Hand-over after the visit to the car maker.

The customer builds 1:28 electric radio-controlled cars, driven indoors on carpet. They need a micro steering servo for the next car and as a spare, 200,000 a year. Factory cost, tested and with lead and plug, should stay under 2.80 US dollars.

**Fit.** The chassis has two lugs with 1.7 mm screws, 24 mm apart. The output axis lies on the line between the screws, 6.6 mm from one of them. The body drops between the lugs through a gap 20.5 mm long, centred between the screws. It may be 9.5 mm wide and hang 14.5 mm below the lugs' top face. The space under the lugs is open for the lead. The shaft's tip must stand 10.4 mm above that face. It takes the car's present horn: 3.9 mm spline, 28 teeth, 1.4 mm screw, hub 2 mm deep. Mass is 4.5 g at most.

**Performance at 4.8 V.** Stall torque 44 mN m, with the link 7 mm off the axis; 12 mN m held continuously; 60 degrees in 0.12 s without load. It must bear its own stall torque at the end of its travel. The car's servo saver takes the knocks.

**Electrical.** Supply is 4.8 V from the receiver, varying from 3.5 to 5.5 V, with about 1 W at stall. A pulse of 1 to 2 ms every 20 ms, 3.3 or 5 V high, commands 45 degrees each way. The receiver's socket is three-way, PicoBlade pattern, 1.25 mm pitch, 60 mm from the servo.

**Surroundings.** 0 to 40 °C, carpet dust, no water.

We have a toolroom, presses, turning, milling, gear cutting, plastics moulding and an assembly line. Outside firms supply castings, sintered parts, springs, electronics, motors, cable sets and standard hardware.

# The design

**What the steering link asks**

At stall the link pulls with 44 mN m / 7 mm = 6.3 N. The width and mass limits leave room for only a very small motor. A coreless motor 6 mm across and 10 mm long gives 0.35 mN m at stall and 24,000 rpm at 4.8 V. An 8 mm motor would just fit the width: 8 + 2 x 0.7 = 9.4 mm. At the same length, though, it weighs about 1.2 x (8/6)² = 2.1 g, which lifts a 3.8 g servo to 4.7 g. The 6 mm motor stays.

**How much reduction, in how many steps**

I allow 10% loss in each mesh. With five meshes the torque needs 44 / (0.35 x 0.9⁵) = 213:1. The speed target of 60 degrees in 0.12 s is 83 rpm, so the ratio may be at most 24,000 / 83 = 288:1.

Three meshes can't reach this. The widest case leaves about 8.3 mm for a wheel, or 39 teeth at module 0.2. On 8-tooth pinions that makes (39/8)³ = 116:1, against the 172:1 that three meshes need. Four could just do it. The last two need module 0.3 for their load, so 36/8 twice and 25/8 twice give 198:1 against the 192:1 needed. But these wheels are up to 8.1 mm across, use nearly the full width and make the case heavier. I take five: 24/8, 32/9, 32/10, 20/8 and 20/8, or 213:1. The largest wheel is 6.64 mm across, and the case can be 8.2 mm wide.

**Folding the train into 20 mm**

With an axle for each gear, all in a row, the centre distances add up to 19.9 mm. With half the output wheel and half the motor, the train is 26 mm long, too much for the 20.5 mm gap. So the double gears share axles. Gears 2 and 4 turn on axle A, 4.2 mm from the output. Gear 3 turns on the output's own axis, and gear 1 on axle B. The motor then stands 11.4 mm from the output.

A motor lying down would need a right-angle mesh, whose play depends on how deep the pinion sits. An upright motor keeps every mesh a plain spur pair.

The shaft's tip height limits the stack. Gear 1 therefore runs with its pinion down, and its wheel lies level with gear 3's. With the pinion up, its wheel would have to pass under gear 2 and lift the stack by about 0.9 mm.

**Teeth that carry 15 N**

At a pitch radius of 3 mm, the output's teeth carry 44 / 3 = 14.7 N. The last two meshes therefore have module 0.3 and a 25 degree pressure angle, and the output's face is 3 mm wide. The first three carry about 3 N at most and have module 0.2.

Cut brass gears would be strong, but the servo has six toothed pieces, or 1.2 million a year, and the cost aim rules out cutting each one. Mass does too: the four double gears hold about 125 mm³, so brass would add 0.9 g and take the servo to 4.7 g. All six are injection moulded.

Each mesh pairs nylon with acetal, in grease. The output, gear 3 and gear 1 are acetal; gear 2 and the motor pinion are PA6. I estimate 68 MPa at gear 4's tooth roots at stall. Damp plain nylon yields near 45 MPa, so gear 4 is PA6-GF30, which bears about 100.

The double gears are gated through four small wells in the wheel's face. Under gears 2, 3 and 4, the wells and a 0.2 mm gap keep torn gates off whatever lies below; gear 1's wells face up.

**One shaft for sensing and support**

A 5 kilohm potentiometer sits under the output. A magnet and sensor chip would wear less, but would cost more and still leave the output without a lower bearing. The potentiometer's stainless shaft reads the angle, carries gear 3 and centres the output gear from below. Its flat is 0.02 mm tight in that gear, so the wiper follows without play.

The top cover carries the output's 4 mm journal in a 4.04 mm bore. A push on the horn goes through gear 3 into a crescent on the gear floor; a pull goes into the cover's collar.

Axle A is a hardened 0.8 mm pin, free over 6.7 mm. The output mesh pushes it with 14.7 / cos 25° = 16.2 N, 1.55 mm from the upper end. The moment is about 16.2 x 5.15 x 1.55 / 6.7 = 19 N mm, or about 380 MPa, which steel of 50 HRC bears easily.

**Stops without extra height**

A stop lug above the output wheel would take height from its teeth. Instead, the rim is cut back over 156 degrees on the side away from gear 4, and a rib 16 degrees wide in the tower stands in the gap. That leaves 70 degrees each way. The controller allows 60.

**Three layers, four screws**

The gears go in from above, and the wires are soldered from below. A floor between the two rooms holds all the axes, so the case has a middle and two covers. Screws for each seam would make eight; four thread-forming screws of 1 x 15 mm pass through both lower layers and reach 2.7 mm into the top cover.

All three layers are moulded in PA6, which fills the 0.6 mm walls beside the wheels. The volume pays for the steel tools. Rooms, bores and pockets open up or down, so no tool needs a slide. The lead's notch is open downward for the same reason.

Centres must hold 0.02 mm and bores 0.01 mm, so the tools need ground core pins. Where a fit must not depend on the bore, plastic is crushed: three ribs centre the motor's can, and three flats grip each axle.

**Board and wires**

The FR4 board is 0.6 mm thick and lies under the potentiometer, on ledges in the bottom cover. All its components are on top, which leaves the underside free for soldering. The signal goes to a comparator that reads any high level from 2 to 5 V. The controller holds the motor's mean voltage to 4.8 V on a higher supply, and cuts the duty to a third after 1 s at stall.

The potentiometer's pins pass through the board. Two looped wires run to the motor. A drop of resin takes a pull on the lead off its joints.

**Order of assembly**

1. Press the axles into the middle case, then fit the potentiometer and the motor with its pinion from below.
2. Stack gears 2, 1, 3 and 4, then the output gear, and put on the top cover.
3. Slide the board over the potentiometer's pins, solder it and tack the lead.
4. Pass the crimped contacts through the notch one by one, close the bottom cover and drive the screws.
5. Latch the contacts into the plug, then teach neutral and gain.

For service, the same four screws free both covers. The output gear pulls off the potentiometer's shaft, and the four double gears then lift out.

**Check against the brief**

- Lug gap: met, 20.1 mm long in 20.5. Width: met, 8.3 mm in 9.5. Depth below the lugs: met, 12.8 mm of 14.5.
- Screws, axis and tip height: met. The ear holes are 2 mm, 24 mm apart, the axis is 6.6 mm from one, and the tip is 10.4 mm up.
- Horn: met, 3.9 mm and 28 teeth. 2.4 mm of spline stands clear above the highest point of the tower, for a hub 2 mm deep.
- Mass: met by estimate, 3.8 g of 4.5; to be weighed with the lead and the board's parts.
- Stall torque: 44 mN m by calculation, with no margin; to be tested. The bridge's voltage drop and bearing friction aren't in the sum. They must be added, and a higher ratio or a stronger motor chosen if the torque falls short.
- Continuous torque: a third of stall, 14.7 mN m; heating to be tested.
- Speed: 60 degrees in 0.09 s at full speed; run-up to be tested.
- Travel: met, with stops at 70 degrees, beyond the 45. Stall against them is to be tested.
- Power: the motor takes 4.8 x 0.2 = 0.96 W, which leaves little for the board; to be tested.
- Supply range and signal levels: to be tested.
- Plug and lead: met, with about 70 mm free.
- Temperature and dust: to be tested. The lead's notch is open to the board, and needs a seal round the wires that isn't in the model yet. How far damp and warmth move the nylon case's centres is still to be calculated.
- Cost: not costed; prices for all pieces, assembly and test must be set against the 2.80 dollars before release. Moulded gears, the potentiometer and the single set of screws serve it.

The output gear has the least strength in hand: an estimated 55 MPa at stall, where acetal yields at about 65. It relies on the car's servo saver. At 40 °C, with the motor's heat, acetal can lose all of that margin, and repeated stalls tire it. The teeth must be recalculated for both, and made larger or of a stronger material if they fail. Play adds up to an estimated 2 degrees at the horn. The small running plays demand precision moulding; ordinary scatter would make the gears bind. Nothing brakes the shaft, and the motor goes limp when the pulses cease.

design.py (build123d, millimetres) builds the pieces and their assembly, and ends with product, the parts list, where each made piece names the folder of its shop programs. Its other words: bodies: what moves as one, the first standing still; joins: how the copies of a body hold; joints: a tree, each at 0 in the pose drawn; stops: copies that meet at the end of a range; couples: gears, screws, belts and cables; cables: drawn only; order: each copy with the way it comes from, and how far; show: about six seconds of the product at work; part_of: the larger machine; in_place: wound, tied or threaded where it sits; yearly: how many are made in a year; spec: the ratings, loads, sizes and flows of such a product; drives: what moves each axis; tools: tool points with their payload.

FILE: design.py
"""Sub-micro steering servo: a coreless motor drives the splined output through five spur meshes, and a potentiometer reads it."""

import math

from build123d import *


# Case. The output shaft stands on the origin, and the lead leaves at the front (-y).
WIDTH = 8.2
FRONT, BACK = -4.6, 15.4
CORNER_R = 0.7
LOWER_SEAM, UPPER_SEAM, DECK, TOWER_TOP = 4.2, 12.8, 17.4, 20.3
WALL = 0.7
GEAR_WALL = 0.6  # beside the wheels
DRAFT, BOTTOM_DRAFT, LEAD_IN_DRAFT = 0.5, 1, 6
MIDDLE_PROUD = 0.05  # the middle case stands over the bottom cover by this
SEAM_CHAMFER = 0.08
EDGE_R, BLEND_R = 0.15, 0.12
ROOM_R = 0.2  # in the upright corners inside
LEAD_IN = 0.15  # at the mouths of seats and pockets

# Top cover
EAR_REACH, EAR_R, EAR_T = 3.9, 5.3, 0.85
EAR_HOLE, EAR_PITCH = 2, 24
TOWER_R, LOBE_R, LOBE_Y, NECK_R = 4.3, 2.4, 4.8, 1.2
PAD_Y, PAD_LENGTH, PAD_WIDTH, PAD_H = 5.2, 3.6, 2.4, 0.5
DIMPLE_Y, DIMPLE_D, DIMPLE_DEPTH, GATE_PIP_D, GATE_PIP_H = 5.9, 1.6, 0.25, 0.5, 0.12
DECK_BOSS, DECK_BOSS_D, DECK_BOSS_H = (-0.5, 8.8), 1.9, 1.4
PANEL_Y, PANEL_LENGTH, PANEL_WIDTH, PANEL_DEPTH, PANEL_R = 11.6, 4.8, 7.2, 0.15, 0.3
BEVEL_LENGTH, BEVEL_H = 0.7, 0.9  # across the deck's far edge
DECK_UNDER, CEILING = 16.65, 19.7
TOWER_BORE, LOBE_BORE = 6.84, 3.5
COLLAR_R, AXLE_BOSS_R, THRUST_BOSS_R = 2.5, 0.8, 0.9

# Bottom cover
NOTCH_WIDTH, NOTCH_H = 3.1, 1.35
NOTCH_DEPTH = 2.45
RECESS_R, RECESS_DEPTH = 1.2, 0.5
COUNTERBORE_D, RECESS_WALL = 1.75, 0.45
PEG_CORE_D, PEG_CORE_DEPTH = 1, 3.4

# Case screws and locating pegs: x, y, and the way in x and y to the walls that their bosses join
FRONT_SCREWS = [(side * 2.9, -3.4, side, -1) for side in (-1, 1)]
REAR_SCREWS = [(3.05, 8.2, 1, 0), (-3.05, 14.35, -1, 1)]
SCREWS = FRONT_SCREWS + REAR_SCREWS
PEGS = [(-x, y, -dx, dy) for x, y, dx, dy in REAR_SCREWS]
SCREW_D, SCREW_LENGTH, SCREW_PITCH, HEAD_D, HEAD_H = 1, 15, 0.25, 1.6, 0.4
PILOT_D, PILOT_DEPTH, CORED_D = 0.8, 3.3, 1.25
TOP_BOSS_R, MIDDLE_BOSS_R, BOTTOM_BOSS_R = 1, 1.1, 0.95
PEG_D, PEG_H = 1.15, 0.9

# Middle case
FLOOR_UNDER, BAY_END, BAY_SPLIT = 11.8, 7.65, 2.7
TONGUE_T, TONGUE_H, TONGUE_LENGTH, TONGUE_PLAY = 0.6, 0.6, 2.6, 0.01
TONGUE_YS = (-0.8, 11.6)
RIB_YS, RIB_WIDTH, RIB_X = (-2, 5.2), 1.2, 2.8  # these ribs and the ledges under them hold the board
FOOT_WIDTH, FOOT_PLAY, BOARD_PLAY = 0.7, 0.05, 0.05
CRESCENT_R, CRESCENT_HALF_ANGLE = 1.35, 125

# Gears: teeth, module, profile shift, pressure angle, and the diameters of tips and roots. 24/8 x 32/9 x 32/10 x 20/8 x 20/8 = 213 to 1
# The shifts leave 0.03 of backlash in the fast meshes and 0.02 in the last two, and thicken the roots of the weaker material.
# From the motor on, the contact ratios are 1.28, 1.30, 1.38, 1.21 and 1.22; with all play taken up and the centres 0.02 wide, each keeps 1.05.
# Ground core pins and jig-ground inserts hold bores within 0.01 and centres within 0.02.
# Root stress at stall, with the notch and the bore, one tooth carrying: 55 MPa in the output and 46 in gear 3 (acetal yields at 65),
# 68 in gear 4 (glass-filled nylon bears 100 when damp) and 32 in gear 2 (damp nylon, 45). The car's servo saver takes the knocks.
MOTOR_PINION, WHEEL_1 = (8, 0.2, 0.4, 20, 2.14, 1.29), (24, 0.2, -0.6, 20, 5.01, 4.16)
PINION_1, WHEEL_2 = (9, 0.2, 0.3, 20, 2.33, 1.48), (32, 0.2, -0.5, 20, 6.61, 5.78)
PINION_2, WHEEL_3 = (10, 0.2, 0.25, 20, 2.53, 1.66), (32, 0.2, -0.45, 20, 6.64, 5.78)
PINION_3, WHEEL_4 = (8, 0.3, 0.5, 25, 3.21, 1.98), (20, 0.3, -0.58, 25, 6.34, 5.08)
PINION_4, OUTPUT_WHEEL = (8, 0.3, 0.15, 25, 3.09, 1.88), (20, 0.3, -0.23, 25, 6.43, 5.21)
FACE_1, FACE_2, FACE_3, FACE_4, OUTPUT_FACE = 0.8, 0.6, 1.1, 1.4, 3
END_PLAY, WHEEL_GAP = 0.05, 0.1
BORE_PLAY, JOURNAL_PLAY, POCKET_PLAY, BORE_LEAD_IN = 0.02, 0.04, 0.01, 0.05  # plays on the diameter
GATES, GATE_WELL_D, GATE_WELL_DEPTH, GATE_GAP = 4, 0.7, 0.12, 0.2  # the wells, and the gap under them, keep torn gates off the teeth that pass below
LEVEL_1 = UPPER_SEAM + WHEEL_GAP  # undersides of the wheels; wheel 1 lies level with wheel 3
LEVEL_2 = LEVEL_1 + FACE_2 + GATE_GAP
LEVEL_3 = LEVEL_2 + FACE_3 + GATE_GAP
LEVEL_4 = LEVEL_3 + FACE_4 + WHEEL_GAP
GEARS_TOP = LEVEL_4 + OUTPUT_FACE


def centres(pinion, wheel):
    """Centre distance of a mesh whose shifts cancel but for the backlash."""
    return (pinion[0] + wheel[0]) * wheel[1] / 2


AXLE_B_X = -0.6
OUTPUT_AXIS = (0, 0)
AXLE_A = (0, centres(PINION_2, WHEEL_3))
AXLE_B = (AXLE_B_X, AXLE_A[1] + math.sqrt(centres(PINION_1, WHEEL_2) ** 2 - AXLE_B_X**2))
MOTOR_AXIS = (0, AXLE_B[1] + math.sqrt(centres(MOTOR_PINION, WHEEL_1) ** 2 - AXLE_B_X**2))
AXLE_D, AXLE_A_LENGTH, AXLE_B_LENGTH, AXLE_A_Z, AXLE_B_Z = 0.8, 10, 4.5, 10.25, 12.05
PRESS, GLUE_GAP = 0.01, 0.1  # on the diameter
CRUSH, SEAT_RELIEF = 0.045, 0.06  # each of a seat's three flats stands into its axle, and the round between them clears it

# Output shaft: the 3.9 mm, 28-tooth horn spline of sub-micro servos, with a hole for a 1.4 mm horn screw
SPLINE_D, SPLINE_ROOT_D, SPLINE_TEETH, SPLINE_TOP = 3.9, 3.65, 28, 23.2
HORN_HOLE = 1.2
HORN_HOLE_DEPTH, JOURNAL_D = 3.5, 4
TRAVEL = 70  # degrees each way to the stops
KEY_GRIP, SEAT_ROOM = 0.025, 0.25  # on the flat of the potentiometer's shaft, and over its tip and its step
STOP_R, STOP_HALF_ANGLE = 2.8, 8  # the rib in the tower that the toothed sector's ends meet

# Motor
MOTOR_D, MOTOR_LENGTH, MOTOR_FACE = 6, 10, 11.6
MOTOR_SHAFT_D, MOTOR_SHAFT_OUT, NOSE_D, NOSE_H = 0.8, 3, 2.2, 0.5
KNURL_RIDGES, KNURL_H = 8, 0.04
MOTOR_MOUTH = 6.24
MOTOR_RIBS, MOTOR_RIB_R, MOTOR_RIB_LENGTH, MOTOR_CRUSH = 3, 0.35, 6, 0.03
TAG_X, TAG_H = 1.2, 0.6
PINION_HUB_D, PINION_HUB_H, PINION_FACE = 1.8, 1, 1

# Potentiometer
POT_D, POT_H, POT_FLAT = 6, 2.7, 2.6
POT_SHAFT_D, POT_JOURNAL_D, POT_SHAFT_FLAT = 1, 1.3, 0.3
POT_SHOULDER, POT_FLAT_FROM, POT_SHAFT_TOP = 13.55, 17.6, 18.9
POT_PINS = [(-2.25, way * 1.25) for way in (-1, 0, 1)]  # plus, wiper, ground
POT_PIN_D, POT_PIN_LENGTH = 0.4, 6.5
GLUE_WELLS, GLUE_WELL_D = [(side * 2.25, -1.8) for side in (-1, 1)], 1
POT_Z = FLOOR_UNDER - POT_H

# Board
BOARD_WIDTH, BOARD_FRONT, BOARD_BACK, BOARD_T, BOARD_Z = 6.5, -3.75, 8.3, 0.6, 3.1
BOARD_RELIEF_R = 1.1
PLUG_PITCH = 1.25  # Molex PicoBlade
LEAD_Y = -2
LEAD_HOLES = [(way * PLUG_PITCH, LEAD_Y) for way in (-1, 0, 1)]  # ground, plus, signal
MOTOR_HOLES = [(way * TAG_X, 7.35) for way in (1, -1)]
PROGRAMMING_HOLE = (-2.25, 2.5)
LEAD_HOLE_D, PIN_HOLE_D, WIRE_HOLE_D = 0.55, 0.6, 0.4

# Lead and plug. The plug's origin is the middle of its rear face, and its nose points along +y.
LEAD_D, LEAD_Z = 0.75, 0.8
LEAD_BEND_R = BOARD_Z - LEAD_Z
GLUE_WIDTH, GLUE_LENGTH, GLUE_H = 3.9, 1.8, 1
WIRE_D = 0.5
PLUG_WIDTH, PLUG_LENGTH, PLUG_T = 4.2, 3.95, 2.5
FLANGE_WIDTH, FLANGE_LENGTH, FLANGE_T = 5.5, 0.5, 3.2
CAVITY_WIDTH, CAVITY_H, CAVITY_LENGTH = 0.95, 1.7, 3.5
PLUG_AT = Location((17.1, 29.4, 1.76), (19, 0, -17))


def case_outline(inset=0.0):
    """The case seen from above, drawn in by inset."""
    with BuildSketch(mode=Mode.PRIVATE) as outline:
        with Locations((0, (FRONT + BACK) / 2)):
            RectangleRounded(WIDTH - 2 * inset, BACK - FRONT - 2 * inset, max(CORNER_R - inset, 0.3))
    return outline.sketch


def wall_bosses(places, radius):
    """Round bosses, each run out through the walls beside it."""
    run = 3
    with BuildSketch(mode=Mode.PRIVATE) as bosses:
        for x, y, dx, dy in places:
            with Locations((x + dx * run / 2, y + dy * run / 2)):
                if dy:
                    RectangleRounded(2 * radius + run, 2 * radius + run, radius)
                else:
                    SlotCenterToCenter(run, 2 * radius)
    return bosses.sketch


def sector(radius, middle, half_angle):
    """A slice of a disc about the origin."""
    rim = [Vector(radius, 0).rotate(Axis.Z, middle + way * half_angle) for way in (-1, 0, 1)]
    with BuildSketch(mode=Mode.PRIVATE) as slice_:
        with BuildLine():
            ThreePointArc(*rim)
            Polyline(rim[2], (0, 0), rim[0])
        make_face()
    return slice_.sketch


def tip_and_root(gear):
    """The radii."""
    return gear[-2] / 2, gear[-1] / 2


def gate_radius(wheel):
    """Half way out to the pitch circle."""
    return wheel[0] * wheel[1] / 4


def gear_outline(teeth, module, shift, pressure_angle, tip_d, root_d):
    """Involute teeth with fully rounded roots; the first tooth points along +x."""
    alpha = math.radians(pressure_angle)
    pitch_r = teeth * module / 2
    base_r = pitch_r * math.cos(alpha)
    tip_r, root_r = tip_d / 2, root_d / 2
    foot_r = max(base_r, root_r + 0.45 * module)
    thickness = module * (math.pi / 2 + 2 * shift * math.tan(alpha))

    def half_angle(r):
        roll = math.acos(min(base_r / r, 1))
        return math.degrees(thickness / (2 * pitch_r) + math.tan(alpha) - alpha - math.tan(roll) + roll)

    def point(r, angle):
        return Vector(r, 0).rotate(Axis.Z, angle)

    radii = [foot_r + (tip_r - foot_r) * (k / 4) ** 1.5 for k in range(5)]
    step = 360 / teeth
    rising = [point(r, -half_angle(r)) for r in radii]
    falling = [point(r, half_angle(r)) for r in reversed(radii)]
    with BuildLine(mode=Mode.PRIVATE) as tooth:
        Spline(*rising)
        ThreePointArc(rising[-1], point(tip_r, 0), falling[0])
        Spline(*falling)
        ThreePointArc(falling[-1], point(root_r, step / 2), point(foot_r, step - half_angle(foot_r)))
    with BuildSketch(mode=Mode.PRIVATE) as outline:
        make_face([edge.rotate(Axis.Z, k * step) for k in range(teeth) for edge in tooth.edges()])
    return outline.sketch


def led_in_hole(diameter, depth, lead_in=LEAD_IN):
    """The room of a hole that runs up from z = 0, with a chamfer at its mouth."""
    r = diameter / 2
    with BuildPart(mode=Mode.PRIVATE) as room:
        with BuildSketch(Plane.XZ):
            Polygon((0, 0), (r + lead_in, 0), (r, lead_in), (r, depth), (0, depth), align=None)
        revolve(axis=Axis.Z)
    return room.part


def grip_hole(shaft, depth):
    """The room of a seat up from z = 0, with a cone at its mouth. It clears the shaft but for three flats, which are crushed as it goes in."""
    with BuildPart(mode=Mode.PRIVATE) as room:
        with BuildSketch():
            Circle((shaft + SEAT_RELIEF) / 2)
            RegularPolygon(shaft / 2 - CRUSH, 3, major_radius=False, rotation=90, mode=Mode.INTERSECT)
        extrude(amount=depth)
        Cone((shaft + LEAD_IN) / 2, (shaft - LEAD_IN) / 2, LEAD_IN, align=(Align.CENTER, Align.CENTER, Align.MIN))
    return room.part


def drafted(outline, start, end, angle=DRAFT):
    """The outline at the height start, extruded to end with draft: it narrows as it goes."""
    root = Plane(origin=(0, 0, start), z_dir=(0, 0, end - start))
    prisms = [Solid.extrude(Pos(Z=start) * face, (0, 0, end - start)) for face in outline.faces()]
    return [prism.draft(prism.faces().filter_by(Axis.Z, reverse=True), root, angle) for prism in prisms]


def discs(places, diameter):
    with BuildSketch(mode=Mode.PRIVATE) as outline:
        with Locations(*[place[:2] for place in places]):
            Circle(diameter / 2)
    return outline.sketch


def flatted(outline, distance):
    """The outline with a flat toward -y, at that distance from the origin."""
    with BuildSketch(mode=Mode.PRIVATE) as keyed:
        add(outline)
        with Locations((0, -distance)):
            Rectangle(WIDTH, WIDTH, align=(Align.CENTER, Align.MAX), mode=Mode.SUBTRACT)
    return keyed.sketch


def sharp_corners(outline):
    """The corners at which two straight edges of the outline meet."""
    lines = outline.edges().filter_by(GeomType.LINE)
    return [corner for corner in outline.vertices() if sum(line.distance_to(corner) < 1e-6 for line in lines) == 2]


def board_ribs():
    with BuildSketch(mode=Mode.PRIVATE) as outline:
        with Locations(*[(side * (RIB_X + WALL), y) for side in (-1, 1) for y in RIB_YS]):
            Rectangle(2 * WALL, RIB_WIDTH)
    return outline.sketch


def tower_outline():
    """Tower and lobe, blended at the neck."""
    neck_y = (LOBE_Y**2 + (TOWER_R + NECK_R) ** 2 - (LOBE_R + NECK_R) ** 2) / (2 * LOBE_Y)
    neck_x = math.sqrt((TOWER_R + NECK_R) ** 2 - neck_y**2)
    with BuildSketch(mode=Mode.PRIVATE) as outline:
        Polygon((0, 0), (neck_x, neck_y), (0, LOBE_Y), (-neck_x, neck_y), align=None)
        with Locations((-neck_x, neck_y), (neck_x, neck_y)):
            Circle(NECK_R, mode=Mode.SUBTRACT)
        Circle(TOWER_R)
        with Locations((0, LOBE_Y)):
            Circle(LOBE_R)
    return outline.sketch


def beyond_bevel(inset=0.0):
    """What the bevel across the deck's far edge cuts away, drawn in by inset."""
    face = Plane(origin=(0, BACK - BEVEL_LENGTH, DECK), x_dir=(1, 0, 0), z_dir=(0, BEVEL_H, BEVEL_LENGTH))
    return face.offset(-inset) * Solid.make_box(2 * WIDTH, 2 * WIDTH, WIDTH, Plane((-WIDTH, -WIDTH, 0)))


def foot_blend(outline, z):
    """The blend round the foot of the drafted outline where it rises from the height z; it runs out before the case's sides."""
    with BuildPart(mode=Mode.PRIVATE) as blend:
        with Locations((0, 0, z)):
            Box(2 * WIDTH, 3 * BACK, BLEND_R, align=(Align.CENTER, Align.CENTER, Align.MAX))
        add(drafted(outline, UPPER_SEAM, z + 2 * BLEND_R))
        fillet(blend.faces().filter_by(Plane.XY).sort_by(Axis.Z)[-2].inner_wires()[0].edges(), BLEND_R)
        with BuildSketch(Plane.XY.offset(z)):
            Rectangle(WIDTH - 3 * EDGE_R, 3 * BACK)
        extrude(amount=2 * BLEND_R, mode=Mode.INTERSECT)
    return blend.part


def make_top_cover():
    middle = (FRONT + BACK) / 2
    thrust_z, boss_b_z = GEARS_TOP + END_PLAY, LEVEL_2 + FACE_1 + END_PLAY
    with BuildPart() as cover:
        # Gear housing and tower; the case's sides run on up the tower as flats
        add(drafted(case_outline(), UPPER_SEAM, DECK))
        fillet(cover.edges().group_by(Axis.Z)[-1], EDGE_R)
        add(beyond_bevel(), mode=Mode.SUBTRACT)
        add(drafted(tower_outline() & case_outline(), UPPER_SEAM, TOWER_TOP))
        fillet(cover.edges().group_by(Axis.Z)[-1], EDGE_R)
        add(foot_blend(tower_outline(), DECK))

        # Ears
        with BuildSketch(mode=Mode.PRIVATE) as ears:
            with Locations((0, middle)):
                SlotOverall(BACK - FRONT + 2 * EAR_REACH, 2 * EAR_R, rotation=90)
                Rectangle(WIDTH, 2 * (BACK - FRONT), mode=Mode.INTERSECT)
        plate = drafted(ears.sketch, UPPER_SEAM, UPPER_SEAM + EAR_T)[0]
        add(plate.fillet(EDGE_R, plate.edges().group_by(Axis.Z)[-1].filter_by(Axis.Y, reverse=True)))
        add(foot_blend(case_outline(), UPPER_SEAM + EAR_T))
        with Locations((0, middle - EAR_PITCH / 2, UPPER_SEAM), (0, middle + EAR_PITCH / 2, UPPER_SEAM)):
            Hole(EAR_HOLE / 2)

        # Label panel, the boss at its edge, and the pad over axle A with the gate's dimple
        with BuildSketch(Plane.XY.offset(DECK)):
            with Locations((0, PANEL_Y)):
                RectangleRounded(PANEL_WIDTH, PANEL_LENGTH, PANEL_R)
        extrude(amount=-PANEL_DEPTH, mode=Mode.SUBTRACT)
        add(drafted(discs([DECK_BOSS], DECK_BOSS_D), DECK - PANEL_DEPTH, DECK + DECK_BOSS_H))
        with BuildSketch(mode=Mode.PRIVATE) as pad:
            with Locations((0, PAD_Y)):
                SlotOverall(PAD_LENGTH, PAD_WIDTH, rotation=90)
        add(drafted(pad.sketch, TOWER_TOP, TOWER_TOP + PAD_H, LEAD_IN_DRAFT))
        with BuildSketch(Plane.XY.offset(TOWER_TOP + PAD_H)):
            with Locations((0, DIMPLE_Y)):
                Circle(DIMPLE_D / 2)
        extrude(amount=-DIMPLE_DEPTH, mode=Mode.SUBTRACT)
        with Locations((0, DIMPLE_Y, TOWER_TOP + PAD_H - DIMPLE_DEPTH)):
            Cylinder(GATE_PIP_D / 2, GATE_PIP_H, align=(Align.CENTER, Align.CENTER, Align.MIN))

        # Room for the gears, between the screw bosses and up the tower
        with BuildSketch(mode=Mode.PRIVATE) as room:
            add(case_outline(GEAR_WALL))
            add(wall_bosses(SCREWS, TOP_BOSS_R), mode=Mode.SUBTRACT)
            fillet(sharp_corners(room.sketch_local), ROOM_R)
        add(drafted(room.sketch, UPPER_SEAM, DECK_UNDER)[0] - beyond_bevel(GEAR_WALL), mode=Mode.SUBTRACT)
        with BuildSketch(mode=Mode.PRIVATE) as tower_room:
            Circle(TOWER_BORE / 2)
            with Locations((0, LOBE_Y / 2)):
                SlotCenterToCenter(LOBE_Y, LOBE_BORE, rotation=90)
        add(drafted(tower_room.sketch, DECK_UNDER, CEILING), mode=Mode.SUBTRACT)

        # Stop rib down the tower's front, and the faces that keep the output and gear 4 from rising
        rib = sector(TOWER_BORE / 2 + ROOM_R, -90, STOP_HALF_ANGLE)
        add(drafted(rib - discs([OUTPUT_AXIS], 2 * STOP_R), thrust_z, DECK_UNDER))
        with BuildSketch(Plane.XY.offset(CEILING)):
            Circle(COLLAR_R)
            add(rib)
            with Locations(AXLE_A):
                Circle(THRUST_BOSS_R)
        extrude(amount=thrust_z - CEILING)
        with Locations((0, 0, thrust_z)):
            add(led_in_hole(JOURNAL_D + JOURNAL_PLAY, TOWER_TOP - thrust_z, LEAD_IN / 2), mode=Mode.SUBTRACT)

        # Pockets for the axles' upper ends, and pilot holes for the screws
        add(drafted(discs([AXLE_B], 2 * AXLE_BOSS_R), DECK_UNDER, boss_b_z))
        for axle, mouth, end in ((AXLE_A, thrust_z, AXLE_A_Z + AXLE_A_LENGTH), (AXLE_B, boss_b_z, AXLE_B_Z + AXLE_B_LENGTH)):
            with Locations((*axle, mouth)):
                add(led_in_hole(AXLE_D + POCKET_PLAY, end + WHEEL_GAP - mouth, 2 * BORE_LEAD_IN), mode=Mode.SUBTRACT)
        with Locations(*[(x, y, UPPER_SEAM) for x, y, _, _ in SCREWS]):
            add(led_in_hole(PILOT_D, PILOT_DEPTH), mode=Mode.SUBTRACT)
    return cover.part


def motor_rib():
    """One crush rib, about the motor's axis: it hangs from the bore's floor, and its pointed end leads the can in."""
    length = MOTOR_RIB_LENGTH
    with BuildPart(mode=Mode.PRIVATE) as rib:
        with BuildSketch(Plane.XZ):
            Polygon((0, 0), (0, -length), (MOTOR_RIB_R / 2, -length), (MOTOR_RIB_R, 2 * MOTOR_RIB_R - length), (MOTOR_RIB_R, 0), align=None)
        revolve(axis=Axis.Z)
    return Pos(X=MOTOR_D / 2 - MOTOR_CRUSH + MOTOR_RIB_R) * rib.part


def make_middle_case():
    pad_top, crescent_top = LEVEL_1 - END_PLAY, LEVEL_2 - END_PLAY
    with BuildPart() as case:
        add(drafted(case_outline(-MIDDLE_PROUD), LOWER_SEAM, UPPER_SEAM))
        chamfer(case.edges().group_by(Axis.Z)[-1] + case.edges().group_by(Axis.Z)[0], SEAM_CHAMFER)

        # Bay for the wires and the board's parts; before and behind the potentiometer it rises to the gear floor
        with BuildSketch(mode=Mode.PRIVATE) as bay:
            add(case_outline(WALL - MIDDLE_PROUD))
            with Locations((0, BAY_END)):
                Rectangle(WIDTH, BACK, align=(Align.CENTER, Align.MIN), mode=Mode.SUBTRACT)
            add(wall_bosses(SCREWS + PEGS, MIDDLE_BOSS_R), mode=Mode.SUBTRACT)
            add(board_ribs(), mode=Mode.SUBTRACT)
            fillet(sharp_corners(bay.sketch_local), ROOM_R)
        add(drafted(bay.sketch, LOWER_SEAM, POT_Z), mode=Mode.SUBTRACT)
        with BuildSketch(mode=Mode.PRIVATE) as upper_bay:
            add(bay.sketch)
            with Locations((0, BAY_SPLIT)):
                Rectangle(WIDTH, BAY_SPLIT + POT_FLAT + GEAR_WALL, align=(Align.CENTER, Align.MAX), mode=Mode.SUBTRACT)
            add(discs([AXLE_A], 2 * MIDDLE_BOSS_R), mode=Mode.SUBTRACT)
            add(pot_outline(GEAR_WALL), mode=Mode.SUBTRACT)
        add(drafted(upper_bay.sketch, LOWER_SEAM, FLOOR_UNDER), mode=Mode.SUBTRACT)

        # Keyed pocket for the potentiometer, with glue wells that core its thick corners
        add(drafted(pot_outline(LEAD_IN), POT_Z, POT_Z + 2 * LEAD_IN, 30), mode=Mode.SUBTRACT)
        with BuildSketch(Plane.XY.offset(POT_Z)):
            add(pot_outline(GLUE_GAP / 2))
            add(discs(GLUE_WELLS, GLUE_WELL_D))
        extrude(amount=POT_H, mode=Mode.SUBTRACT)

        # Bore for the motor: three crush ribs centre its can, and the hole that the pinion passes grips its nose
        add(drafted(discs([MOTOR_AXIS], MOTOR_MOUTH), LOWER_SEAM, MOTOR_FACE), mode=Mode.SUBTRACT)
        add(drafted(discs([MOTOR_AXIS], MOTOR_MOUTH + LEAD_IN), LOWER_SEAM, LOWER_SEAM + 2 * LEAD_IN, 30), mode=Mode.SUBTRACT)
        with Locations((*MOTOR_AXIS, MOTOR_FACE)):
            add(led_in_hole(NOSE_D - PRESS, UPPER_SEAM - MOTOR_FACE), mode=Mode.SUBTRACT)
            with PolarLocations(0, MOTOR_RIBS, start_angle=90):
                add(motor_rib())

        # Holes for the screws, and blind ones for the bottom cover's pegs
        add(drafted(discs(SCREWS, CORED_D), LOWER_SEAM, UPPER_SEAM), mode=Mode.SUBTRACT)
        add(drafted(discs(PEGS, CORED_D), LOWER_SEAM, FLOOR_UNDER), mode=Mode.SUBTRACT)

        # Feet that enter the bottom cover and keep the board on its ledges
        foot_out = WIDTH / 2 - WALL - FOOT_PLAY
        with BuildSketch(mode=Mode.PRIVATE) as feet:
            with Locations(*[(side * (RIB_X + foot_out) / 2, y) for side in (-1, 1) for y in RIB_YS]):
                Rectangle(foot_out - RIB_X, FOOT_WIDTH)
        add(drafted(feet.sketch, LOWER_SEAM, BOARD_Z + BOARD_T + BOARD_PLAY, LEAD_IN_DRAFT))

        # Tongues that locate the top cover
        inset = GEAR_WALL + TONGUE_PLAY + TONGUE_T / 2
        with BuildSketch(mode=Mode.PRIVATE) as tongues:
            with Locations(*[(side * (WIDTH / 2 - inset), y) for side in (-1, 1) for y in TONGUE_YS]):
                Rectangle(TONGUE_T, TONGUE_LENGTH)
            with Locations((0, FRONT + inset), (0, BACK - inset)):
                Rectangle(TONGUE_LENGTH, TONGUE_T)
        add(drafted(tongues.sketch, UPPER_SEAM, UPPER_SEAM + TONGUE_H, LEAD_IN_DRAFT))

        # This crescent takes a push on the spline through gear 3, and carries the shaft's bearing up to that gear; gear 2 runs in its open side
        add(drafted(sector(CRESCENT_R, -90, CRESCENT_HALF_ANGLE), UPPER_SEAM, crescent_top))
        with Locations((0, 0, FLOOR_UNDER)):
            add(led_in_hole(POT_JOURNAL_D + BORE_PLAY, crescent_top - FLOOR_UNDER), mode=Mode.SUBTRACT)

        # Groove under the gates of gear 2
        with BuildSketch(Plane.XY.offset(UPPER_SEAM)):
            with Locations(AXLE_A):
                Circle(gate_radius(WHEEL_2) + GATE_WELL_D / 2)
                Circle(gate_radius(WHEEL_2) - GATE_WELL_D / 2, mode=Mode.SUBTRACT)
        extrude(amount=WHEEL_GAP - GATE_GAP, mode=Mode.SUBTRACT)

        # Thrust pads and seats of the two axles
        add(drafted(discs([AXLE_A, AXLE_B], 2 * AXLE_BOSS_R), UPPER_SEAM, pad_top, LEAD_IN_DRAFT))
        for axle, end in ((AXLE_A, AXLE_A_Z), (AXLE_B, AXLE_B_Z)):
            with Locations(Location((*axle, pad_top), (180, 0, 0))):
                add(grip_hole(AXLE_D, pad_top - end), mode=Mode.SUBTRACT)
    return case.part


def make_bottom_cover():
    with BuildPart() as cover:
        add(drafted(case_outline(), LOWER_SEAM, 0, BOTTOM_DRAFT))
        fillet(cover.edges().group_by(Axis.Z)[0], EDGE_R)

        # Room for the board, then between its ledges, then between the steps over the screw heads
        with BuildSketch(mode=Mode.PRIVATE) as room:
            add(case_outline(WALL))
            add(wall_bosses(SCREWS + PEGS, BOTTOM_BOSS_R), mode=Mode.SUBTRACT)
            fillet(sharp_corners(room.sketch_local), ROOM_R)
        add(drafted(room.sketch, LOWER_SEAM, BOARD_Z, BOTTOM_DRAFT), mode=Mode.SUBTRACT)
        with BuildSketch(mode=Mode.PRIVATE) as under_board:
            add(room.sketch)
            add(board_ribs(), mode=Mode.SUBTRACT)
        add(drafted(under_board.sketch, LOWER_SEAM, RECESS_DEPTH + GEAR_WALL, BOTTOM_DRAFT), mode=Mode.SUBTRACT)
        with BuildSketch(mode=Mode.PRIVATE) as floor:
            add(under_board.sketch)
            add(wall_bosses(FRONT_SCREWS, COUNTERBORE_D / 2 + RECESS_WALL), mode=Mode.SUBTRACT)
            add(wall_bosses(REAR_SCREWS, RECESS_R + RECESS_WALL), mode=Mode.SUBTRACT)
        add(drafted(floor.sketch, LOWER_SEAM, WALL, BOTTOM_DRAFT), mode=Mode.SUBTRACT)

        # Pegs, cored from below
        add(drafted(discs(PEGS, PEG_D), LOWER_SEAM, LOWER_SEAM + PEG_H, BOTTOM_DRAFT))
        chamfer(cover.edges().group_by(Axis.Z)[-1], LEAD_IN)
        add(drafted(discs(PEGS, PEG_CORE_D), 0, PEG_CORE_DEPTH, BOTTOM_DRAFT), mode=Mode.SUBTRACT)

        # Recesses for the screw heads; the rear two are open to the side
        add(drafted(wall_bosses(REAR_SCREWS, RECESS_R), 0, RECESS_DEPTH, BOTTOM_DRAFT), mode=Mode.SUBTRACT)
        add(drafted(discs(FRONT_SCREWS, COUNTERBORE_D), 0, RECESS_DEPTH, BOTTOM_DRAFT), mode=Mode.SUBTRACT)
        add(drafted(discs(SCREWS, CORED_D), LOWER_SEAM, RECESS_DEPTH, BOTTOM_DRAFT), mode=Mode.SUBTRACT)

        # Notch for the lead
        add(lead_notch(), mode=Mode.SUBTRACT)
    return cover.part


def lead_notch():
    with BuildSketch(mode=Mode.PRIVATE) as notch:
        with Locations((0, FRONT)):
            Rectangle(NOTCH_WIDTH, 2 * NOTCH_DEPTH)
    return drafted(notch.sketch, 0, NOTCH_H, 3 * BOTTOM_DRAFT)


def gate_places(wheel):
    """A ring of gates, set so that the fronts meet in the middle of a tooth and not in a root."""
    return [tuple(Vector(gate_radius(wheel), 0, GATE_WELL_DEPTH).rotate(Axis.Z, (k + 0.5) * 360 / GATES)) for k in range(GATES)]


def compound_gear(wheel, face, pinion, height, shaft):
    """A wheel on z = 0 with its pinion on top, to run on that shaft."""
    bore = shaft + BORE_PLAY
    with BuildPart() as gear:
        extrude(gear_outline(*wheel), amount=face)
        extrude(gear_outline(*pinion), amount=height)
        add(led_in_hole(bore, height, BORE_LEAD_IN), mode=Mode.SUBTRACT)
        extrude(discs(gate_places(wheel), GATE_WELL_D), amount=GATE_WELL_DEPTH, mode=Mode.SUBTRACT)
    return gear.part


def make_gear_1():
    return compound_gear(WHEEL_1, FACE_1, PINION_1, LEVEL_2 + FACE_1 - LEVEL_1, AXLE_D)


def make_gear_2():
    return compound_gear(WHEEL_2, FACE_2, PINION_2, LEVEL_3 - END_PLAY - LEVEL_1, AXLE_D)


def make_gear_3():
    return compound_gear(WHEEL_3, FACE_3, PINION_3, LEVEL_4 - END_PLAY - LEVEL_2, POT_SHAFT_D)


def make_gear_4():
    return compound_gear(WHEEL_4, FACE_4, PINION_4, GEARS_TOP - LEVEL_3, AXLE_D)


def make_motor_pinion():
    with BuildPart() as pinion:
        Cylinder(PINION_HUB_D / 2, PINION_HUB_H, align=(Align.CENTER, Align.CENTER, Align.MIN))
        with BuildSketch(Plane.XY.offset(PINION_HUB_H)):
            add(gear_outline(*MOTOR_PINION))
        extrude(amount=PINION_FACE)
        add(led_in_hole(MOTOR_SHAFT_D - PRESS, PINION_HUB_H + PINION_FACE, BORE_LEAD_IN), mode=Mode.SUBTRACT)
    return pinion.part


def spline_outline():
    """Fine teeth with round crests and roots."""
    quarter, mean = 90 / SPLINE_TEETH, (SPLINE_D + SPLINE_ROOT_D) / 2
    points = [Vector(d / 2, 0).rotate(Axis.Z, k * quarter) for k, d in enumerate((mean, SPLINE_D, mean, SPLINE_ROOT_D, mean))]
    with BuildLine(mode=Mode.PRIVATE) as tooth:
        ThreePointArc(*points[:3])
        ThreePointArc(*points[2:])
    with BuildSketch(mode=Mode.PRIVATE) as outline:
        make_face([edge.rotate(Axis.Z, 4 * k * quarter) for k in range(SPLINE_TEETH) for edge in tooth.edges()])
    return outline.sketch


def make_output_gear():
    journal_top, top = TOWER_TOP - LEVEL_4, SPLINE_TOP - LEVEL_4
    tip_r, root_r = tip_and_root(OUTPUT_WHEEL)
    with BuildPart() as gear:
        # Teeth on the half that meshes; the two last are filled out to blocks, and the stop rib stands between them
        with BuildSketch() as wheel:
            add(gear_outline(*OUTPUT_WHEEL), rotation=90)
            add(sector(tip_r, -90, 90))
            add(sector(TOWER_R, -90, TRAVEL + STOP_HALF_ANGLE) - discs([OUTPUT_AXIS], 2 * root_r), mode=Mode.SUBTRACT)
            fillet(wheel.vertices().group_by(Axis.Y)[1], EDGE_R)
        extrude(amount=OUTPUT_FACE)
        Cylinder(JOURNAL_D / 2, journal_top, align=(Align.CENTER, Align.CENTER, Align.MIN))

        # Spline, with a chamfered tip
        with BuildSketch(Plane.XY.offset(journal_top)):
            add(spline_outline())
        extrude(amount=top - journal_top)
        with BuildSketch(Plane.XZ):
            Polygon((SPLINE_ROOT_D / 2 - LEAD_IN, top), (JOURNAL_D / 2, top - 1.5 * LEAD_IN), (JOURNAL_D / 2, top), align=None)
        revolve(axis=Axis.Z, mode=Mode.SUBTRACT)
        with Locations(Location((0, 0, top), (180, 0, 0))):
            add(led_in_hole(HORN_HOLE, HORN_HOLE_DEPTH, 0.1), mode=Mode.SUBTRACT)

        # Sliding seat of the potentiometer's shaft. Only the flat is tight, so it turns the wiper without play and slides under a firm push.
        # It never bottoms: a push goes on into the crescent, a pull into the cover's collar, and gear 3 can't be clamped.
        seat_d = POT_SHAFT_D + POCKET_PLAY
        add(led_in_hole(seat_d, POT_FLAT_FROM + SEAT_ROOM - LEVEL_4, BORE_LEAD_IN), mode=Mode.SUBTRACT)
        extrude(flatted(discs([OUTPUT_AXIS], seat_d), POT_SHAFT_FLAT - KEY_GRIP), amount=POT_SHAFT_TOP + SEAT_ROOM - LEVEL_4, mode=Mode.SUBTRACT)
    return gear.part


def board_outline():
    with BuildSketch(mode=Mode.PRIVATE) as outline:
        with Locations((0, (BOARD_FRONT + BOARD_BACK) / 2)):
            Rectangle(BOARD_WIDTH, BOARD_BACK - BOARD_FRONT)
        add(wall_bosses(SCREWS + PEGS, BOARD_RELIEF_R), mode=Mode.SUBTRACT)
    return outline.sketch


def make_control_board():
    with BuildPart() as board:
        extrude(board_outline(), amount=BOARD_T)
        with Locations(*LEAD_HOLES):
            Hole(LEAD_HOLE_D / 2)
        with Locations(*POT_PINS):
            Hole(PIN_HOLE_D / 2)
        with Locations(*MOTOR_HOLES, PROGRAMMING_HOLE):
            Hole(WIRE_HOLE_D / 2)
    return board.part


# Bought pieces


def pot_outline(grow=0.0):
    return flatted(discs([OUTPUT_AXIS], POT_D + 2 * grow), POT_FLAT + grow)


def make_potentiometer_body():
    with BuildPart() as body:
        extrude(pot_outline(), amount=POT_H)
        with Locations((0, 0, POT_H)):
            CounterBoreHole((POT_JOURNAL_D + BORE_PLAY) / 2, POT_D / 2 - 0.7, 1.3)
        with Locations(*POT_PINS):
            Cylinder(POT_PIN_D / 2, POT_PIN_LENGTH, align=(Align.CENTER, Align.CENTER, Align.MAX))
        chamfer(body.edges().group_by(Axis.Z)[0], 0.1)
    return body.part


def make_potentiometer_shaft():
    up = (Align.CENTER, Align.CENTER, Align.MIN)
    with BuildPart() as shaft:
        Cylinder(POT_JOURNAL_D / 2, POT_SHOULDER - POT_Z, align=up)
        Cylinder(POT_SHAFT_D / 2, POT_FLAT_FROM - POT_Z, align=up)
        extrude(flatted(discs([OUTPUT_AXIS], POT_SHAFT_D), POT_SHAFT_FLAT), amount=POT_SHAFT_TOP - POT_Z)
        chamfer(shaft.edges().group_by(Axis.Z)[-1], 0.1)
        with Locations((0, 0, POT_H - 1.27)):
            Cylinder(POT_D / 2 - 0.9, 0.7, align=up)  # wiper carrier
        with Locations((0, 0, -0.33)):
            Cylinder(1, 0.3, align=up)  # riveted end piece
            Cylinder(POT_JOURNAL_D / 2, 0.5, align=up)
    return shaft.part


def make_motor_can():
    down = (Align.CENTER, Align.CENTER, Align.MAX)
    with BuildPart() as can:
        Cylinder(MOTOR_D / 2, MOTOR_LENGTH, align=down)
        fillet(can.edges().group_by(Axis.Z)[-1], 0.4)
        with Locations((0, 0, NOSE_H)):
            Cylinder(NOSE_D / 2, NOSE_H, align=down)
            Hole((MOTOR_SHAFT_D + BORE_PLAY) / 2, MOTOR_LENGTH - 0.5)
        with Locations((-TAG_X, 0, -MOTOR_LENGTH), (TAG_X, 0, -MOTOR_LENGTH)):
            Box(0.6, 0.2, TAG_H, align=down)  # solder tags
    return can.part


def make_motor_shaft():
    with BuildPart() as shaft:
        with Locations((0, 0, MOTOR_SHAFT_OUT)):
            Cylinder(MOTOR_SHAFT_D / 2, MOTOR_SHAFT_OUT + MOTOR_LENGTH - 1.05, align=(Align.CENTER, Align.CENTER, Align.MAX))
        chamfer(shaft.edges().group_by(Axis.Z)[-1], 0.1)
        with Locations((0, 0, MOTOR_SHAFT_OUT - PINION_FACE - PINION_HUB_H / 2)), PolarLocations(MOTOR_SHAFT_D / 2, KNURL_RIDGES):
            Cylinder(KNURL_H, PINION_HUB_H - 2 * LEAD_IN)  # straight knurl under the pinion's hub
    return shaft.part


def ground_pin(length):
    with BuildPart() as pin:
        Cylinder(AXLE_D / 2, length, align=(Align.CENTER, Align.CENTER, Align.MIN))
        chamfer(pin.edges().filter_by(GeomType.CIRCLE), 0.08, 0.05)
    return pin.part


def make_axle_a():
    return ground_pin(AXLE_A_LENGTH)


def make_axle_b():
    return ground_pin(AXLE_B_LENGTH)


def make_case_screw():
    with BuildPart() as screw:
        Cylinder(HEAD_D / 2, HEAD_H, align=(Align.CENTER, Align.CENTER, Align.MIN))
        fillet(screw.edges().group_by(Axis.Z)[-1], 0.2)
        Cylinder(SCREW_D / 2, SCREW_LENGTH, align=(Align.CENTER, Align.CENTER, Align.MAX))
        chamfer(screw.edges().group_by(Axis.Z)[0], 0.2)
        with BuildSketch(Plane.XY.offset(HEAD_H)):
            Rectangle(1, 0.25)
            Rectangle(0.25, 1)
        extrude(amount=-0.3, mode=Mode.SUBTRACT)
    return screw.part


def make_plug_housing():
    rear = (Align.CENTER, Align.MIN, Align.CENTER)
    with BuildPart() as plug:
        Box(PLUG_WIDTH, PLUG_LENGTH, PLUG_T, align=rear)
        Box(FLANGE_WIDTH, FLANGE_LENGTH, FLANGE_T, align=rear)
        fillet(plug.edges().filter_by(Axis.Y), EDGE_R)
        chamfer(plug.edges().group_by(Axis.Y)[-1], 0.1)
        with Locations((0, PLUG_LENGTH / 2, PLUG_T / 2 - 0.15)):
            Sphere(0.35)  # friction pip
        with Locations((0, PLUG_LENGTH - 1.1, PLUG_T / 2)):
            Cylinder(0.35, 0.12, mode=Mode.SUBTRACT)  # gate's dimple
        with Locations(*[(side * PLUG_WIDTH / 2, FLANGE_LENGTH, 0.35) for side in (-1, 1)]):
            Box(0.2, PLUG_LENGTH, 0.6, align=rear, mode=Mode.SUBTRACT)  # keying grooves
        with Locations((0, PLUG_LENGTH - 1.2, -PLUG_T / 2)):
            Box(PLUG_WIDTH, 0.7, 0.5, mode=Mode.SUBTRACT)  # window over the lances' tips
        with GridLocations(PLUG_PITCH, 0, 3, 1):
            Box(CAVITY_WIDTH, CAVITY_LENGTH, CAVITY_H, align=rear, mode=Mode.SUBTRACT)
            with Locations((0, PLUG_LENGTH, PLUG_T / 2)):
                Box(0.4, 1, 3, mode=Mode.SUBTRACT)  # slots for the header's blades
    return plug.part


def make_plug_contact():
    rear = (Align.CENTER, Align.MIN, Align.CENTER)
    length = CAVITY_LENGTH - FLANGE_LENGTH
    with BuildPart() as contact:
        Box(CAVITY_WIDTH, length, CAVITY_H, align=rear)
        with Locations((0, 0, CAVITY_H / 2)):
            Box(CAVITY_WIDTH, length / 2, 0.8, align=rear, mode=Mode.SUBTRACT)  # crimp barrel
        with Locations((0, length / 2 + 0.2, 0.15)):
            Box(0.3, length / 2, CAVITY_H, align=rear, mode=Mode.SUBTRACT)  # spring fork
    return contact.part


def lead_bend(way):
    """A wire's quarter turn from the board toward the notch, closing up to the ribbon; way is -1, 0 or 1 across it."""
    knee = (way * LEAD_D, LEAD_Y - LEAD_BEND_R, LEAD_Z)
    with BuildLine(mode=Mode.PRIVATE) as bend:
        TangentArc(knee, (*LEAD_HOLES[way + 1], BOARD_Z), tangent=(0, 1, 0))
    return bend.edge().reversed()


def make_lead_glue():
    """The drop under the board that takes a pull on the lead off its solder joints."""
    with BuildPart() as glue:
        with Locations((0, LEAD_Y, BOARD_Z)):
            Box(GLUE_WIDTH, GLUE_LENGTH, GLUE_H, align=(Align.CENTER, Align.CENTER, Align.MAX))
        fillet(glue.edges().filter_by(Axis.Z), GLUE_H * 0.8)
        fillet(glue.edges().group_by(Axis.Z)[0], GLUE_H / 3)
        for bend in map(lead_bend, (-1, 0, 1)):
            with Locations(Plane(bend.arc_center, z_dir=bend.normal())):
                Torus(bend.radius, LEAD_D / 2, mode=Mode.SUBTRACT)
    return glue.part


# Gear phases, worked back from the output, whose first tooth points at axle A


def meshing_angle(wheel, wheel_at, wheel_angle, pinion, pinion_at):
    """The angle at which the pinion has a gap where the wheel has a tooth."""
    line = math.degrees(math.atan2(pinion_at[1] - wheel_at[1], pinion_at[0] - wheel_at[0]))
    return (line + 180 + 180 / pinion[0] - (wheel_angle - line) * wheel[0] / pinion[0]) % (360 / pinion[0])


ANGLE_4 = meshing_angle(OUTPUT_WHEEL, OUTPUT_AXIS, 90, PINION_4, AXLE_A)
ANGLE_3 = meshing_angle(WHEEL_4, AXLE_A, ANGLE_4, PINION_3, OUTPUT_AXIS)
ANGLE_2 = meshing_angle(WHEEL_3, OUTPUT_AXIS, ANGLE_3, PINION_2, AXLE_A)
ANGLE_1 = meshing_angle(WHEEL_2, AXLE_A, ANGLE_2, PINION_1, AXLE_B)
MOTOR_ANGLE = meshing_angle(WHEEL_1, AXLE_B, ANGLE_1, MOTOR_PINION, MOTOR_AXIS)
PINION_Z = MOTOR_FACE + MOTOR_SHAFT_OUT - PINION_FACE - PINION_HUB_H

# The ribbon's middle wire from the notch on: x, y, z, and the ribbon's roll about it
RIBBON = [(0, LEAD_Y - LEAD_BEND_R, LEAD_Z, 0), (1.5, -8.8, 1, 30), (4.6, -13.6, 1.2, 72), (8, -16.9, 1.2, 100), (13, -18.3, 1.2, 118), (16.5, -16.6, 1.2, 110),
          (18.2, -12.8, 1.2, 100), (19, -7.9, 1.2, 97), (19.3, -2.2, 1.2, 100), (18.4, 5, 1.2, 117), (17, 13.1, 1.3, 140)]
# Where the wires run apart before the plug: brown, red, yellow
SPLIT = [[(15.5, 20.7, 0.7), (15.3, 25.5, 0.8)], [(16.1, 20.8, 1), (16.2, 25.5, 1)], [(17.4, 20.1, 1.1), (17.7, 25.5, 1)]]
LEAD_STEPS = 24
WIRE_BEND_R, WIRE_LOOP_ZS = 1.5, (1, 1.55)  # the motor's wires lie in two loops of slack, one over the other


def cable(diameter, finish, points):
    return {"d": diameter, "finish": finish, "through": [["case", list(place), list(along)] for place, along in points]}

def lead_wire(way, finish):
    """One wire of the lead, from its hole in the board to its contact."""
    bend = lead_bend(way)
    spine = Edge.make_spline([Vector(station[:3]) for station in RIBBON] + [Vector(SPLIT[1][0])])
    stations = []
    for *place, roll in RIBBON[1:]:
        along = spine.tangent_at(Vector(place))
        across = Vector(0, 0, 1).cross(along).normalized().rotate(Axis((0, 0, 0), along), roll)
        stations.append(Vector(place) + across * way * LEAD_D)
    contact = (PLUG_AT * Pos(way * PLUG_PITCH, FLANGE_LENGTH, 0)).position
    wire = Edge.make_spline([bend @ 1, *stations, *map(Vector, SPLIT[way + 1]), contact], [bend % 1, Plane(PLUG_AT).y_dir])
    inside = [(bend @ share, bend % share) for share in (0, 0.5)]
    return cable(LEAD_D, finish, inside + [(wire @ (k / LEAD_STEPS), wire % (k / LEAD_STEPS)) for k in range(LEAD_STEPS + 1)])


def motor_wire(hole, loop_z, finish):
    """From the opposite tag, under the motor's foot, round a loop of slack, and up into the board."""
    (x, y), tag_z, rise_z = hole, MOTOR_FACE - MOTOR_LENGTH - WIRE_D / 2, BOARD_Z - WIRE_BEND_R
    side = math.copysign(1, x)
    lane, loop_y = x - 2 * side * WIRE_BEND_R, y - 2 * WIRE_BEND_R
    return cable(WIRE_D, finish, [
        ((-x, MOTOR_AXIS[1] - 0.1, tag_z), (0, -1, 0)),
        ((lane, MOTOR_AXIS[1] - MOTOR_D / 2, tag_z), (0, -1, 0)),
        ((lane, loop_y, loop_z), (0, -1, 0)),
        (((lane + x) / 2, loop_y - WIRE_BEND_R, loop_z), (side, 0, 0)),
        ((x, loop_y, loop_z), (0, 1, 0)),
        ((x, y - WIRE_BEND_R, rise_z), (0, 1, 0.3)),
        ((x, y, BOARD_Z), (0, 0, 1))])


if __name__ == "__main__":
    screw, contact = make_case_screw(), make_plug_contact()
    assembly = Compound(children=[
        Location() * make_middle_case(),  # Middle case-1
        Location() * make_top_cover(),  # Top cover-1
        Location() * make_bottom_cover(),  # Bottom cover-1
        Location((0, 0, LEVEL_4)) * make_output_gear(),  # Output gear-1
        Location((*AXLE_A, LEVEL_3), ANGLE_4) * make_gear_4(),  # Gear 4-1
        Location((0, 0, LEVEL_2), ANGLE_3) * make_gear_3(),  # Gear 3-1
        Location((*AXLE_A, LEVEL_1), ANGLE_2) * make_gear_2(),  # Gear 2-1
        Location((*AXLE_B, LEVEL_2 + FACE_1), ANGLE_1) * Rot(X=180) * make_gear_1(),  # Gear 1-1
        Location((*MOTOR_AXIS, PINION_Z), MOTOR_ANGLE) * make_motor_pinion(),  # Motor pinion-1
        Location((*MOTOR_AXIS, MOTOR_FACE)) * make_motor_can(),  # Motor can-1
        Location((*MOTOR_AXIS, MOTOR_FACE)) * make_motor_shaft(),  # Motor shaft-1
        Location((0, 0, POT_Z)) * make_potentiometer_body(),  # Potentiometer body-1
        Location((0, 0, POT_Z)) * make_potentiometer_shaft(),  # Potentiometer shaft-1
        Location((*AXLE_A, AXLE_A_Z)) * make_axle_a(),  # Axle A-1
        Location((*AXLE_B, AXLE_B_Z)) * make_axle_b(),  # Axle B-1
        Location((0, 0, BOARD_Z)) * make_control_board(),  # Control board-1
        Location() * make_lead_glue(),  # Lead glue-1
        *[Location((x, y, RECESS_DEPTH), (180, 0, 0)) * screw for x, y, _, _ in SCREWS],  # Case screw
        PLUG_AT * make_plug_housing(),  # Plug housing-1
        *[PLUG_AT * Pos(way * PLUG_PITCH, FLANGE_LENGTH, 0) * contact for way in (-1, 0, 1)],  # Plug contact
    ])

UP, DOWN = [0, 0, 1], [0, 0, -1]
STALL = 0.044  # N m at the spline
MOTOR = "coreless motor 6 x 10, knurled shaft 0.8, 4.8 V, 24000 rpm, 0.35 mN m and 0.2 A at stall"
POTENTIOMETER = "servo potentiometer 6 mm, 5k linear, 220 deg, cold-drawn stainless D shaft 1, three board pins"
PLUG = "Molex PicoBlade plug 51021-0300 with crimp contacts 50058 for 28 to 32 AWG, 3 way, 1.25 mm, 1 A"
AXLE = "micro shaft {} x {}, hardened to 50 HRC and ground"
CONTACTS = [f"Plug contact-{n}" for n in (1, 2, 3)]
# Each mesh from the output back: the follower's joint, pinion and copy; the wheel's joint, wheel and copy
MESHES = [
    ("gear 4", PINION_4, "Gear 4-1", "steering", OUTPUT_WHEEL, "Output gear-1"),
    ("gear 3", PINION_3, "Gear 3-1", "gear 4", WHEEL_4, "Gear 4-1"),
    ("gear 2", PINION_2, "Gear 2-1", "gear 3", WHEEL_3, "Gear 3-1"),
    ("gear 1", PINION_1, "Gear 1-1", "gear 2", WHEEL_2, "Gear 2-1"),
    ("rotor", MOTOR_PINION, "Motor pinion-1", "gear 1", WHEEL_1, "Gear 1-1"),
]

product = {
    "name": "Sub-micro steering servo",
    "yearly": 200000,
    "part_of": "radio-controlled car",
    "pieces": {
        # The case is black nylon, which fills walls of 0.6 mm
        "Top cover": {"folder": "top_cover", "material": "PA6", "finish": "#1c1a1b plastic"},
        "Middle case": {"folder": "middle_case", "material": "PA6", "finish": "#1c1a1b plastic"},
        "Bottom cover": {"folder": "bottom_cover", "material": "PA6", "finish": "#1c1a1b plastic"},
        # Every mesh runs nylon on acetal, in grease; the most loaded compound gear is glass-filled
        "Output gear": {"folder": "output_gear", "material": "acetal (POM)", "finish": "#dfe1e5 plastic"},
        "Gear 4": {"folder": "gear_4", "material": "PA6-GF30", "finish": "#ece6d4 plastic"},
        "Gear 3": {"folder": "gear_3", "material": "acetal (POM)", "finish": "#dfe1e5 plastic"},
        "Gear 2": {"folder": "gear_2", "material": "PA6", "finish": "#ece6d4 plastic"},
        "Gear 1": {"folder": "gear_1", "material": "acetal (POM)", "finish": "#dfe1e5 plastic"},
        "Motor pinion": {"folder": "motor_pinion", "material": "PA6", "finish": "#ece6d4 plastic"},
        "Control board": {"folder": "control_board", "material": "FR4", "finish": "green plastic"},
        "Motor can": {"bought": MOTOR, "material": "steel, nickel plated", "finish": "nickel", "grams": 1.15},
        "Motor shaft": {"bought": MOTOR, "material": "stainless steel", "finish": "steel", "grams": 0.05},
        "Potentiometer body": {"bought": POTENTIOMETER, "material": "phenolic resin", "finish": "#8a4a22 plastic", "grams": 0.15},
        "Potentiometer shaft": {"bought": POTENTIOMETER, "material": "stainless steel 303", "finish": "steel", "grams": 0.14},
        "Axle A": {"bought": AXLE.format(AXLE_D, AXLE_A_LENGTH), "material": "stainless steel 420", "finish": "steel", "grams": 0.04},
        "Axle B": {"bought": AXLE.format(AXLE_D, AXLE_B_LENGTH), "material": "stainless steel 420", "finish": "steel", "grams": 0.02},
        "Lead glue": {"bought": "light-curing acrylic resin for tacking wires", "material": "resin", "finish": "#d8c58a plastic", "grams": 0.008},
        "Case screw": {"bought": f"thread-forming micro screw {SCREW_D} x {SCREW_LENGTH}, pan head {HEAD_D}, cross recess", "material": "steel", "finish": "blackened steel", "grams": 0.08,
                       "threads": [{"male": True, "d": SCREW_D, "pitch": -SCREW_PITCH, "from": [0, 0, 0], "to": [0, 0, -SCREW_LENGTH]}]},
        "Plug housing": {"bought": PLUG, "material": "nylon", "finish": "#dcdcde plastic", "grams": 0.04},
        "Plug contact": {"bought": PLUG, "material": "phosphor bronze, tinned", "finish": "tin", "grams": 0.015},
    },
    "bodies": {
        "case": ["Middle case-1"],
        "output": ["Output gear-1", "Potentiometer shaft-1"],
        "gear 4": ["Gear 4-1"],
        "gear 3": ["Gear 3-1"],
        "gear 2": ["Gear 2-1"],
        "gear 1": ["Gear 1-1"],
        "rotor": ["Motor shaft-1", "Motor pinion-1"],
    },
    "joins": [
        ["Axle A-1", "Middle case-1", "press"],
        ["Axle B-1", "Middle case-1", "press"],
        ["Potentiometer body-1", "Middle case-1", "glue"],
        ["Potentiometer body-1", "Control board-1", "solder"],  # its three pins
        ["Motor can-1", "Middle case-1", "glue"],  # between the crush ribs
        ["Motor pinion-1", "Motor shaft-1", "press"],  # on the knurl
        ["Lead glue-1", "Control board-1", "glue"],  # it bonds to the lead's three wires too
    ],
    "joints": [
        {"name": "steering", "type": "hinge", "on": "case", "moves": "output", "at": [0, 0, TOWER_TOP], "axis": UP, "range": [-TRAVEL, TRAVEL]},  # stop to stop
        *[{"name": name, "type": "hinge", "on": "case", "moves": name, "at": [*axle, z], "axis": UP}
          for name, axle, z in (("gear 4", AXLE_A, LEVEL_4), ("gear 3", OUTPUT_AXIS, LEVEL_3), ("gear 2", AXLE_A, LEVEL_2), ("gear 1", AXLE_B, LEVEL_2), ("rotor", MOTOR_AXIS, MOTOR_FACE))],
    ],
    "stops": [{"joint": "steering", "at": way * TRAVEL, "between": ["Output gear-1", "Top cover-1"]} for way in (-1, 1)],
    "couples": [{"follows": follows, "drive": drive, "ratio": -wheel[0] / pinion[0], "between": [small, large]} for follows, pinion, small, drive, wheel, large in MESHES],
    # At 4.8 V: 0.35 mN m x 213 x 0.9 a mesh = 44 mN m at stall, a third of it for good; 24000 rpm / 213 = 60 degrees in 0.09 s
    "drives": [{"joint": "steering", "by": ["Motor can-1", "Motor shaft-1"], "rated": 0.0147, "peak": STALL, "speed": 670}],
    "tools": [{"on": "Output gear-1", "at": [0, 0, SPLINE_TOP], "payload_kg": 0.2}],
    # Supply: one rail, 4.8 V (3.5 to 5.5) and 0.25 A at most, from the receiver through the red and brown wires (30 AWG) to J1.
    # Command: the yellow wire, a pulse every 20 ms, 2 to 5 V high, through R1 to the comparator of the controller U1; 1 to 2 ms is 45 degrees each way, and U1 allows 60.
    # U1's clock holds 2%. At the final test it learns its neutral and its gain from pulses of known length, and keeps them in its EEPROM.
    # It turns the bridge off without pulses, holds the motor's mean voltage to 4.8 V, and cuts the duty to a third after 1 s at stall
    # Motor: 0.2 A at stall from the bridge U2 (1.8 A), through two 32 AWG wires at M1.
    # Potentiometer: 1 mA from the rail, its wiper on U1's converter, through its three pins at RV1. There is no brake or stop button.
    "cables": [
        lead_wire(-1, "#4a2219 plastic"),
        lead_wire(0, "#b5121f plastic"),
        lead_wire(1, "#dc9410 plastic"),
        *[motor_wire(*wire) for wire in zip(MOTOR_HOLES, WIRE_LOOP_ZS, ("red plastic", "blue plastic"))],
    ],
    "order": [
        {"put": ["Middle case-1"]},
        {"put": ["Axle A-1", "Axle B-1"], "from": UP, "travel": 6},
        {"put": ["Potentiometer body-1", "Potentiometer shaft-1"], "from": DOWN, "travel": 18},
        {"group": "motor", "steps": [{"put": ["Motor can-1", "Motor shaft-1"]}, {"put": ["Motor pinion-1"], "from": UP, "travel": 4}]},  # with its two wires on
        {"put": ["@motor"], "from": DOWN, "travel": 14},
        *[{"put": [gear], "from": UP, "travel": 9} for gear in ("Gear 2-1", "Gear 1-1", "Gear 3-1", "Gear 4-1", "Output gear-1")],
        {"put": ["Top cover-1"], "from": UP, "travel": 13},
        # The board comes with the lead soldered on, and slides over the potentiometer's pins. These and the motor's two wires are soldered on its open underside.
        {"put": ["Control board-1"], "from": DOWN, "travel": 6},
        {"put": ["Lead glue-1"], "in_place": "poured"},
        {"put": ["Bottom cover-1"], "from": DOWN, "travel": 7},  # the lead's three crimped contacts pass its notch one by one
        {"put": [f"Case screw-{n + 1}" for n in range(len(SCREWS))], "from": DOWN, "travel": 17},
        {"put": ["Plug housing-1", *CONTACTS], "from": UP, "travel": 8},  # the contacts are on the lead already, and only now latch into the housing
    ],
    "show": [
        {"move": {"steering": 45}, "seconds": 1},
        {"move": {"steering": -45}, "seconds": 1.2},
        {"move": {"steering": 60}, "seconds": 1.3},
        {"move": {"steering": -60}, "seconds": 1.5},
        {"move": {"steering": 0}, "seconds": 1},
    ],
    "spec": {
        "grams": 3.8,
        "volts": 4.8,
        "watts": 1,
        "loads": [{"joint": "steering", "newton_metres": STALL}],
    },
}
